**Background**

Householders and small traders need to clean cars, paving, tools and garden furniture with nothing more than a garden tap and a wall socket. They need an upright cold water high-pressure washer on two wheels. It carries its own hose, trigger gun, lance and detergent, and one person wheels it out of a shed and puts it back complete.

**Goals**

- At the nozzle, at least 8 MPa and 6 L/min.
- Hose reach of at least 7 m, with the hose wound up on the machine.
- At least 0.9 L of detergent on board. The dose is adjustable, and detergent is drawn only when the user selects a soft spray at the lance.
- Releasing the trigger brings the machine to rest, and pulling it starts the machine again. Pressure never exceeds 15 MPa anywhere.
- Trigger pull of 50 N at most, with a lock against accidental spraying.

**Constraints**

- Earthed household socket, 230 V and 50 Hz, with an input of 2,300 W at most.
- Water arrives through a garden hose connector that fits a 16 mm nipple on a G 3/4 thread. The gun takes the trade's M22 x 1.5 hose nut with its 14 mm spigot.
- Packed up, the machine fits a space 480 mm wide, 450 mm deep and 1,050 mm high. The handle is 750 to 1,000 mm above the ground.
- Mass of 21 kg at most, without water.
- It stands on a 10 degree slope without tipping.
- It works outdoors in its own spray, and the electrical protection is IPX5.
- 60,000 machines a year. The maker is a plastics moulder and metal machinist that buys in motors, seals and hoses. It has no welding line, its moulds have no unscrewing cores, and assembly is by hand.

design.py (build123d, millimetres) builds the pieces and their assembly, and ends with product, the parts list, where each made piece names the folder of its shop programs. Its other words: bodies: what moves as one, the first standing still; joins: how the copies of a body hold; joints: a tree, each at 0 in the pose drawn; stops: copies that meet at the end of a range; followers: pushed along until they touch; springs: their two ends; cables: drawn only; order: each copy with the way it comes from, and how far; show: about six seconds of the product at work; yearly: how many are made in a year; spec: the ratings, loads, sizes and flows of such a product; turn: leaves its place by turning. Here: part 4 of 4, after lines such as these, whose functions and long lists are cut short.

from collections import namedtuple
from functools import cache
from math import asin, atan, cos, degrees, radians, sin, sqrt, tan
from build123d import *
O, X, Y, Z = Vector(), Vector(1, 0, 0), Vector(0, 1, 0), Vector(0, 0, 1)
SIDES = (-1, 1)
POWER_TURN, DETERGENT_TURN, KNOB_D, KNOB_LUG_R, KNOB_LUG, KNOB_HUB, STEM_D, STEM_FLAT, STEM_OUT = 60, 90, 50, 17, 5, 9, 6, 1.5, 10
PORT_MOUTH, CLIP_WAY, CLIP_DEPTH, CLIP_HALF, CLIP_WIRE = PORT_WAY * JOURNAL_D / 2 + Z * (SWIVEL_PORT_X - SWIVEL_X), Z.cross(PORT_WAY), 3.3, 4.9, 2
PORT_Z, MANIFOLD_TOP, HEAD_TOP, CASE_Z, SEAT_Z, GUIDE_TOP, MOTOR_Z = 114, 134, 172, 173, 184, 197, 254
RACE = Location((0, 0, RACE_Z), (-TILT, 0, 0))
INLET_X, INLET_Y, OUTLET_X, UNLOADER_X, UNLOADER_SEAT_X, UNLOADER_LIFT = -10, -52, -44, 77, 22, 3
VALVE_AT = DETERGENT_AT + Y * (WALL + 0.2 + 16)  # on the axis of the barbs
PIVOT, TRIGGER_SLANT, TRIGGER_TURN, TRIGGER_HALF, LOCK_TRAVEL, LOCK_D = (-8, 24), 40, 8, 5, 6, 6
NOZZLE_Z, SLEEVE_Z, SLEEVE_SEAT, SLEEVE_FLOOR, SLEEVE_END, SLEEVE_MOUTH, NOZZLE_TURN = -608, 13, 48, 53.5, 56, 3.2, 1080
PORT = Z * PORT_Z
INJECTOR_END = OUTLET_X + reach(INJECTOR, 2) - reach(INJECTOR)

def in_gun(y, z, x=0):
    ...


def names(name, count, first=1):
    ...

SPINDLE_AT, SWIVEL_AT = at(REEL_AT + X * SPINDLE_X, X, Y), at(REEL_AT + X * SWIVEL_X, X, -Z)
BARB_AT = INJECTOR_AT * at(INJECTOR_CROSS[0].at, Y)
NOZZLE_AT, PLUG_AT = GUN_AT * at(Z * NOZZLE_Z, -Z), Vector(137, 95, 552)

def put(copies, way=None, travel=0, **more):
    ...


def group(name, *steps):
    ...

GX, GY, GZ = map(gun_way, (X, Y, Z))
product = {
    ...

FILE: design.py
    "order": [
        group("drive", put("Motor-1, Motor rotor-1"), put("Motor O-ring-1", -Z, 40), put("Key-1", X, 10), put("Wobble plate-1", -Z, 40),
              put("Thrust bearing-1", -(RACE * Location(Z)).position + RACE.position, 30),
              *[group(f"plunger {k + 1}", put(f"Plunger-{k + 1}"), put(f"E-clip-{k + 1}", -Y, 20), put(f"Spring washer-{k + 1}", -Z, 60)) for k in range(3)],
              group("guide", put("Oil housing-1"), put(names("Oil seal", 3), -Z, 15), put(["Lead plunger spring-1", *names("Plunger spring", 2)], Z, 80),
                    *[put(f"@plunger {k}", Z, 100) for k in (1, 2, 3)]),
              # The oil housing takes 0.16 L of oil, in which the thrust bearing runs, before it is bolted on; the oil is no piece here
              put("@guide", -Z, 60), put(names("Flange bolt", 4), -Z, 100), put(names("Seal spacer", 3), -Z, 25),
              group("head", put("Pump head-1"), put(names("Water seal", 3), Z, 15), put(names("Check valve", 6), -Z, 20)), put("@head", -Z, 30),
              group("manifold", put("Manifold-1"), put("Unloader seat-1", X, 70), put("Check valve-7, Inner gallery ring-1, Outer gallery ring-1", Z, 20), put("Earth tag-1", Z, 10), put("Earth screw-1", Z, 15)), put("@manifold", -Z, 20), put(names("Head bolt", 4), -Z, 80),
              group("piston", put("Unloader piston-1"), put("O-ring 7.5-3", -X, 25)), put("@piston", X, 70),
              group("pilot", put("Unloader pilot-1"), put("Pilot O-ring-1", -X, 10)), put("@pilot", -X, 80),
              put("Unloader spring-1", X, 60), group("cap", put("Unloader cap-1"), put("Unloader nut-1", -X, 30)), put("@cap", X, 60), put("Stop switch-1, Stop button-1", X, 20),
              put("Outlet O-ring-1", -X, 10), put("Injector-1", -X, 20), put("Barb-1", (BARB_AT * Location(Z)).position - BARB_AT.position, 10),
              put("Inlet O-ring-1", -Y, 10), put("Inlet pipe-1", -Y, 25), put("Pump base-1", -Z, 20), put(names("Pan screw", 2), -Z, 90),
              put("Motor cover-1", Z, 220), put(names("Pan screw", 2, 3), Z, 20), put("Capacitor-1", Z, 20), put("Capacitor nut-1", -Z, 20),
              put(names("Motor mount", 2), -Y, 25), put(names("Motor mount", 2, 3), Y, 25)),
        group("front", put("Front housing-1"), put("Power switch-1, Switch spindle-1", Y, 100), put(names("Switch screw", 2), Y, 70),
              group("spindle", put("Detergent spindle-1"), put("O-ring 7.5-4", Y, 20)), group("valve", put("Detergent valve-1"), put("@spindle", -Y, 30)),
              put("@valve", Y, 150), put(names("Small screw", 2), Y, 120),
              *[group(f"knob {k}", put(f"Knob-{k}"), put(f"Knob ring-{k}", Y, 10)) for k in (1, 2)], put("@knob 1", -Y, 30), put("@knob 2", -Y, 30)),
        put("Rear housing-1"), put("Grommet-1", Y, 10), put("@drive", -Y, 120), put("Link hose-1", in_place="threaded"),  # its upper end is plugged into the swivel after the handle is on
        put("Strain relief-1", -Y, 20), put("@front", -Y, 150), put(names("Screw", 6), Y, 240),
        put("Strainer-1", -Y, 30), put("Inlet adapter-1", -Y, 20), put("Nipple O-ring-1", -Y, 15),
        put("Axle-1", X, 330), *[put(f"{name}-{k}", X * s, 60) for k, s in zip((1, 2), SIDES) for name in ("Wheel", "Axle retainer", "Wheel cap")],
        put(names("Cord hook", 2), X, 30), put(names("Screw", 2, 11), X, 40), put("Mains plug-1", X, 30),
        put("Tank holder-1", Y, 20), put(names("Short screw", 2, 3), Y, 100),
        group("swivel", put("Swivel spindle-1"), put(names("O-ring 7.5", 2), -X, 15), put("Swivel body-1", -X, 30), put(names("Swivel pin", 2), Y, 30)),
        group("reel", put("Reel left-1"), put("@swivel", -X, 60), put("Working hose-1", in_place="wound"), put("Reel right-1", X, 120), put(names("Screw", 3, 13), -X, 140)),
        group("crank", put("Crank-1"), put("Crank grip-1", X, 60), put("Grip washer-1", X, 15), put("Short screw-2", X, 25)),
        group("handle", put("Handle frame-1"), put("@reel", Y, 200), put("Swivel screw-1", Y, 60), put("@crank", X, 90), put("Screw-16", X, 110)),
        put("Gun holder-1", GZ, 110), put("@handle", Z, 130), put(names("Screw", 4, 7), Y, 130), put("Hose clip-1", (SWIVEL_AT * Location(CLIP_WAY)).position - SWIVEL_AT.position, 60),
        group("tank", put("Tank-1"), put("Tank cap-1", Z, 25)), put("@tank", path=[Z * 162, Y * 120]),
        put("Hose nut-1", Y, 30), put("Lance holder-1", -X, 30), put("Short screw-1", -X, 60),
        group("pin", put("Valve pin-1"), put("Pin O-ring-1", GY, 20)),
        group("lock", put("Trigger lock-1"), put("Lock O-ring-1", GX, 15)),
        group("nozzle", put("Nozzle-1"), put("Fan insert-1", GZ, 60)),
        group("lance", put("Lance tube-1"), put("O-ring 7.5-7", GZ, 10), put("Lance coupling-1", GZ, 45), put("@nozzle", -GZ, 20), put("Nozzle O-ring-1, O-ring 7.5-6", -GZ, 20), put("Nozzle sleeve-1", -GZ, 45),
              put(names("Nozzle pin", 2), (NOZZLE_AT * Location(Y)).position - NOZZLE_AT.position, 35)),
        # The lance keeps spring and washer on the gun tube until the shells are shut; the user takes it off by its bayonet
        group("gun valve", put("Gun valve-1"), put("@pin", -GY, 25), *[put(name, GY, 45) for name in ("Ball-1", "Gun spring-1", "Spring plug-1")],
              put("Gun tube-1", -GZ, 15), put("Tube clip-1", -GY, 15), put("Lance spring-1", -GZ, 50), put("Lance washer-1", -GZ, 25), put("O-ring 7.5-5", -GZ, 10), put("@lance", -GZ, 25)),
        group("gun", put("Gun shell right-1"), *[put(name, -GX, 40) for name in ("@gun valve", "Pivot pin-1", "@lock", "Trigger-1", "Gun shell left-1")],
              put(names("Small screw", 5, 3), -GX, 30), put("Muzzle collar-1", -GZ, 500)),
        put("@gun", GZ, 520),
    ],
    "spec": {
        "grams": 18900, "volts": 230, "watts": 2000,
        "mates": [["Inlet pipe-1", "G3/4"], ["Gun valve-1", "M22x1.5"]],
        "work": [{"drive": "trigger", "by": "hand", "out": "ball", "travel": 2.7, "newtons": 180}],
        "loads": [{"in": name, "bar": 150} for name in ("Pump head-1", "Manifold-1", "Gun valve-1", "Lance tube-1", "Lance coupling-1", "Nozzle sleeve-1")],
        # The last flow is detergent, which the injector sucks through its valve
        "flows": [{"of": "water", "bar": 110, "in": Vector(INLET_X, INLET_Y - 10, PORT_Z), "out": PORT + X * (INJECTOR_END + 2), "bore": 1.5},
                  {"of": "water", "bar": 110, "in": in_gun(38, 0), "out": in_gun(0, NOZZLE_Z - 25), "open": {"trigger": TRIGGER_TURN}, "shut": {"trigger": 0}, "bore": 1.1},
                  {"of": "water", "bar": 0, "in": VALVE_AT + X * 20, "out": VALVE_AT - X * 20, "open": {"detergent": DETERGENT_TURN}, "shut": {"detergent": 0}, "bore": 2}],
    },
    "show": [{"move": {"reel": -720}, "seconds": 1.6}, {"move": {"gun": 140}, "seconds": 0.8}, {"move": {"power": POWER_TURN, "detergent": DETERGENT_TURN}, "seconds": 0.7},
             {"move": {"trigger": TRIGGER_TURN}, "seconds": 0.4}, {"move": {"motor": 1440}, "seconds": 1.6, "steady": True},
             {"move": {"trigger": 0, "unloader": UNLOADER_LIFT}, "seconds": 0.4}, {"move": {"gun": 0, "power": 0, "unloader": 0}, "seconds": 0.8}],
}
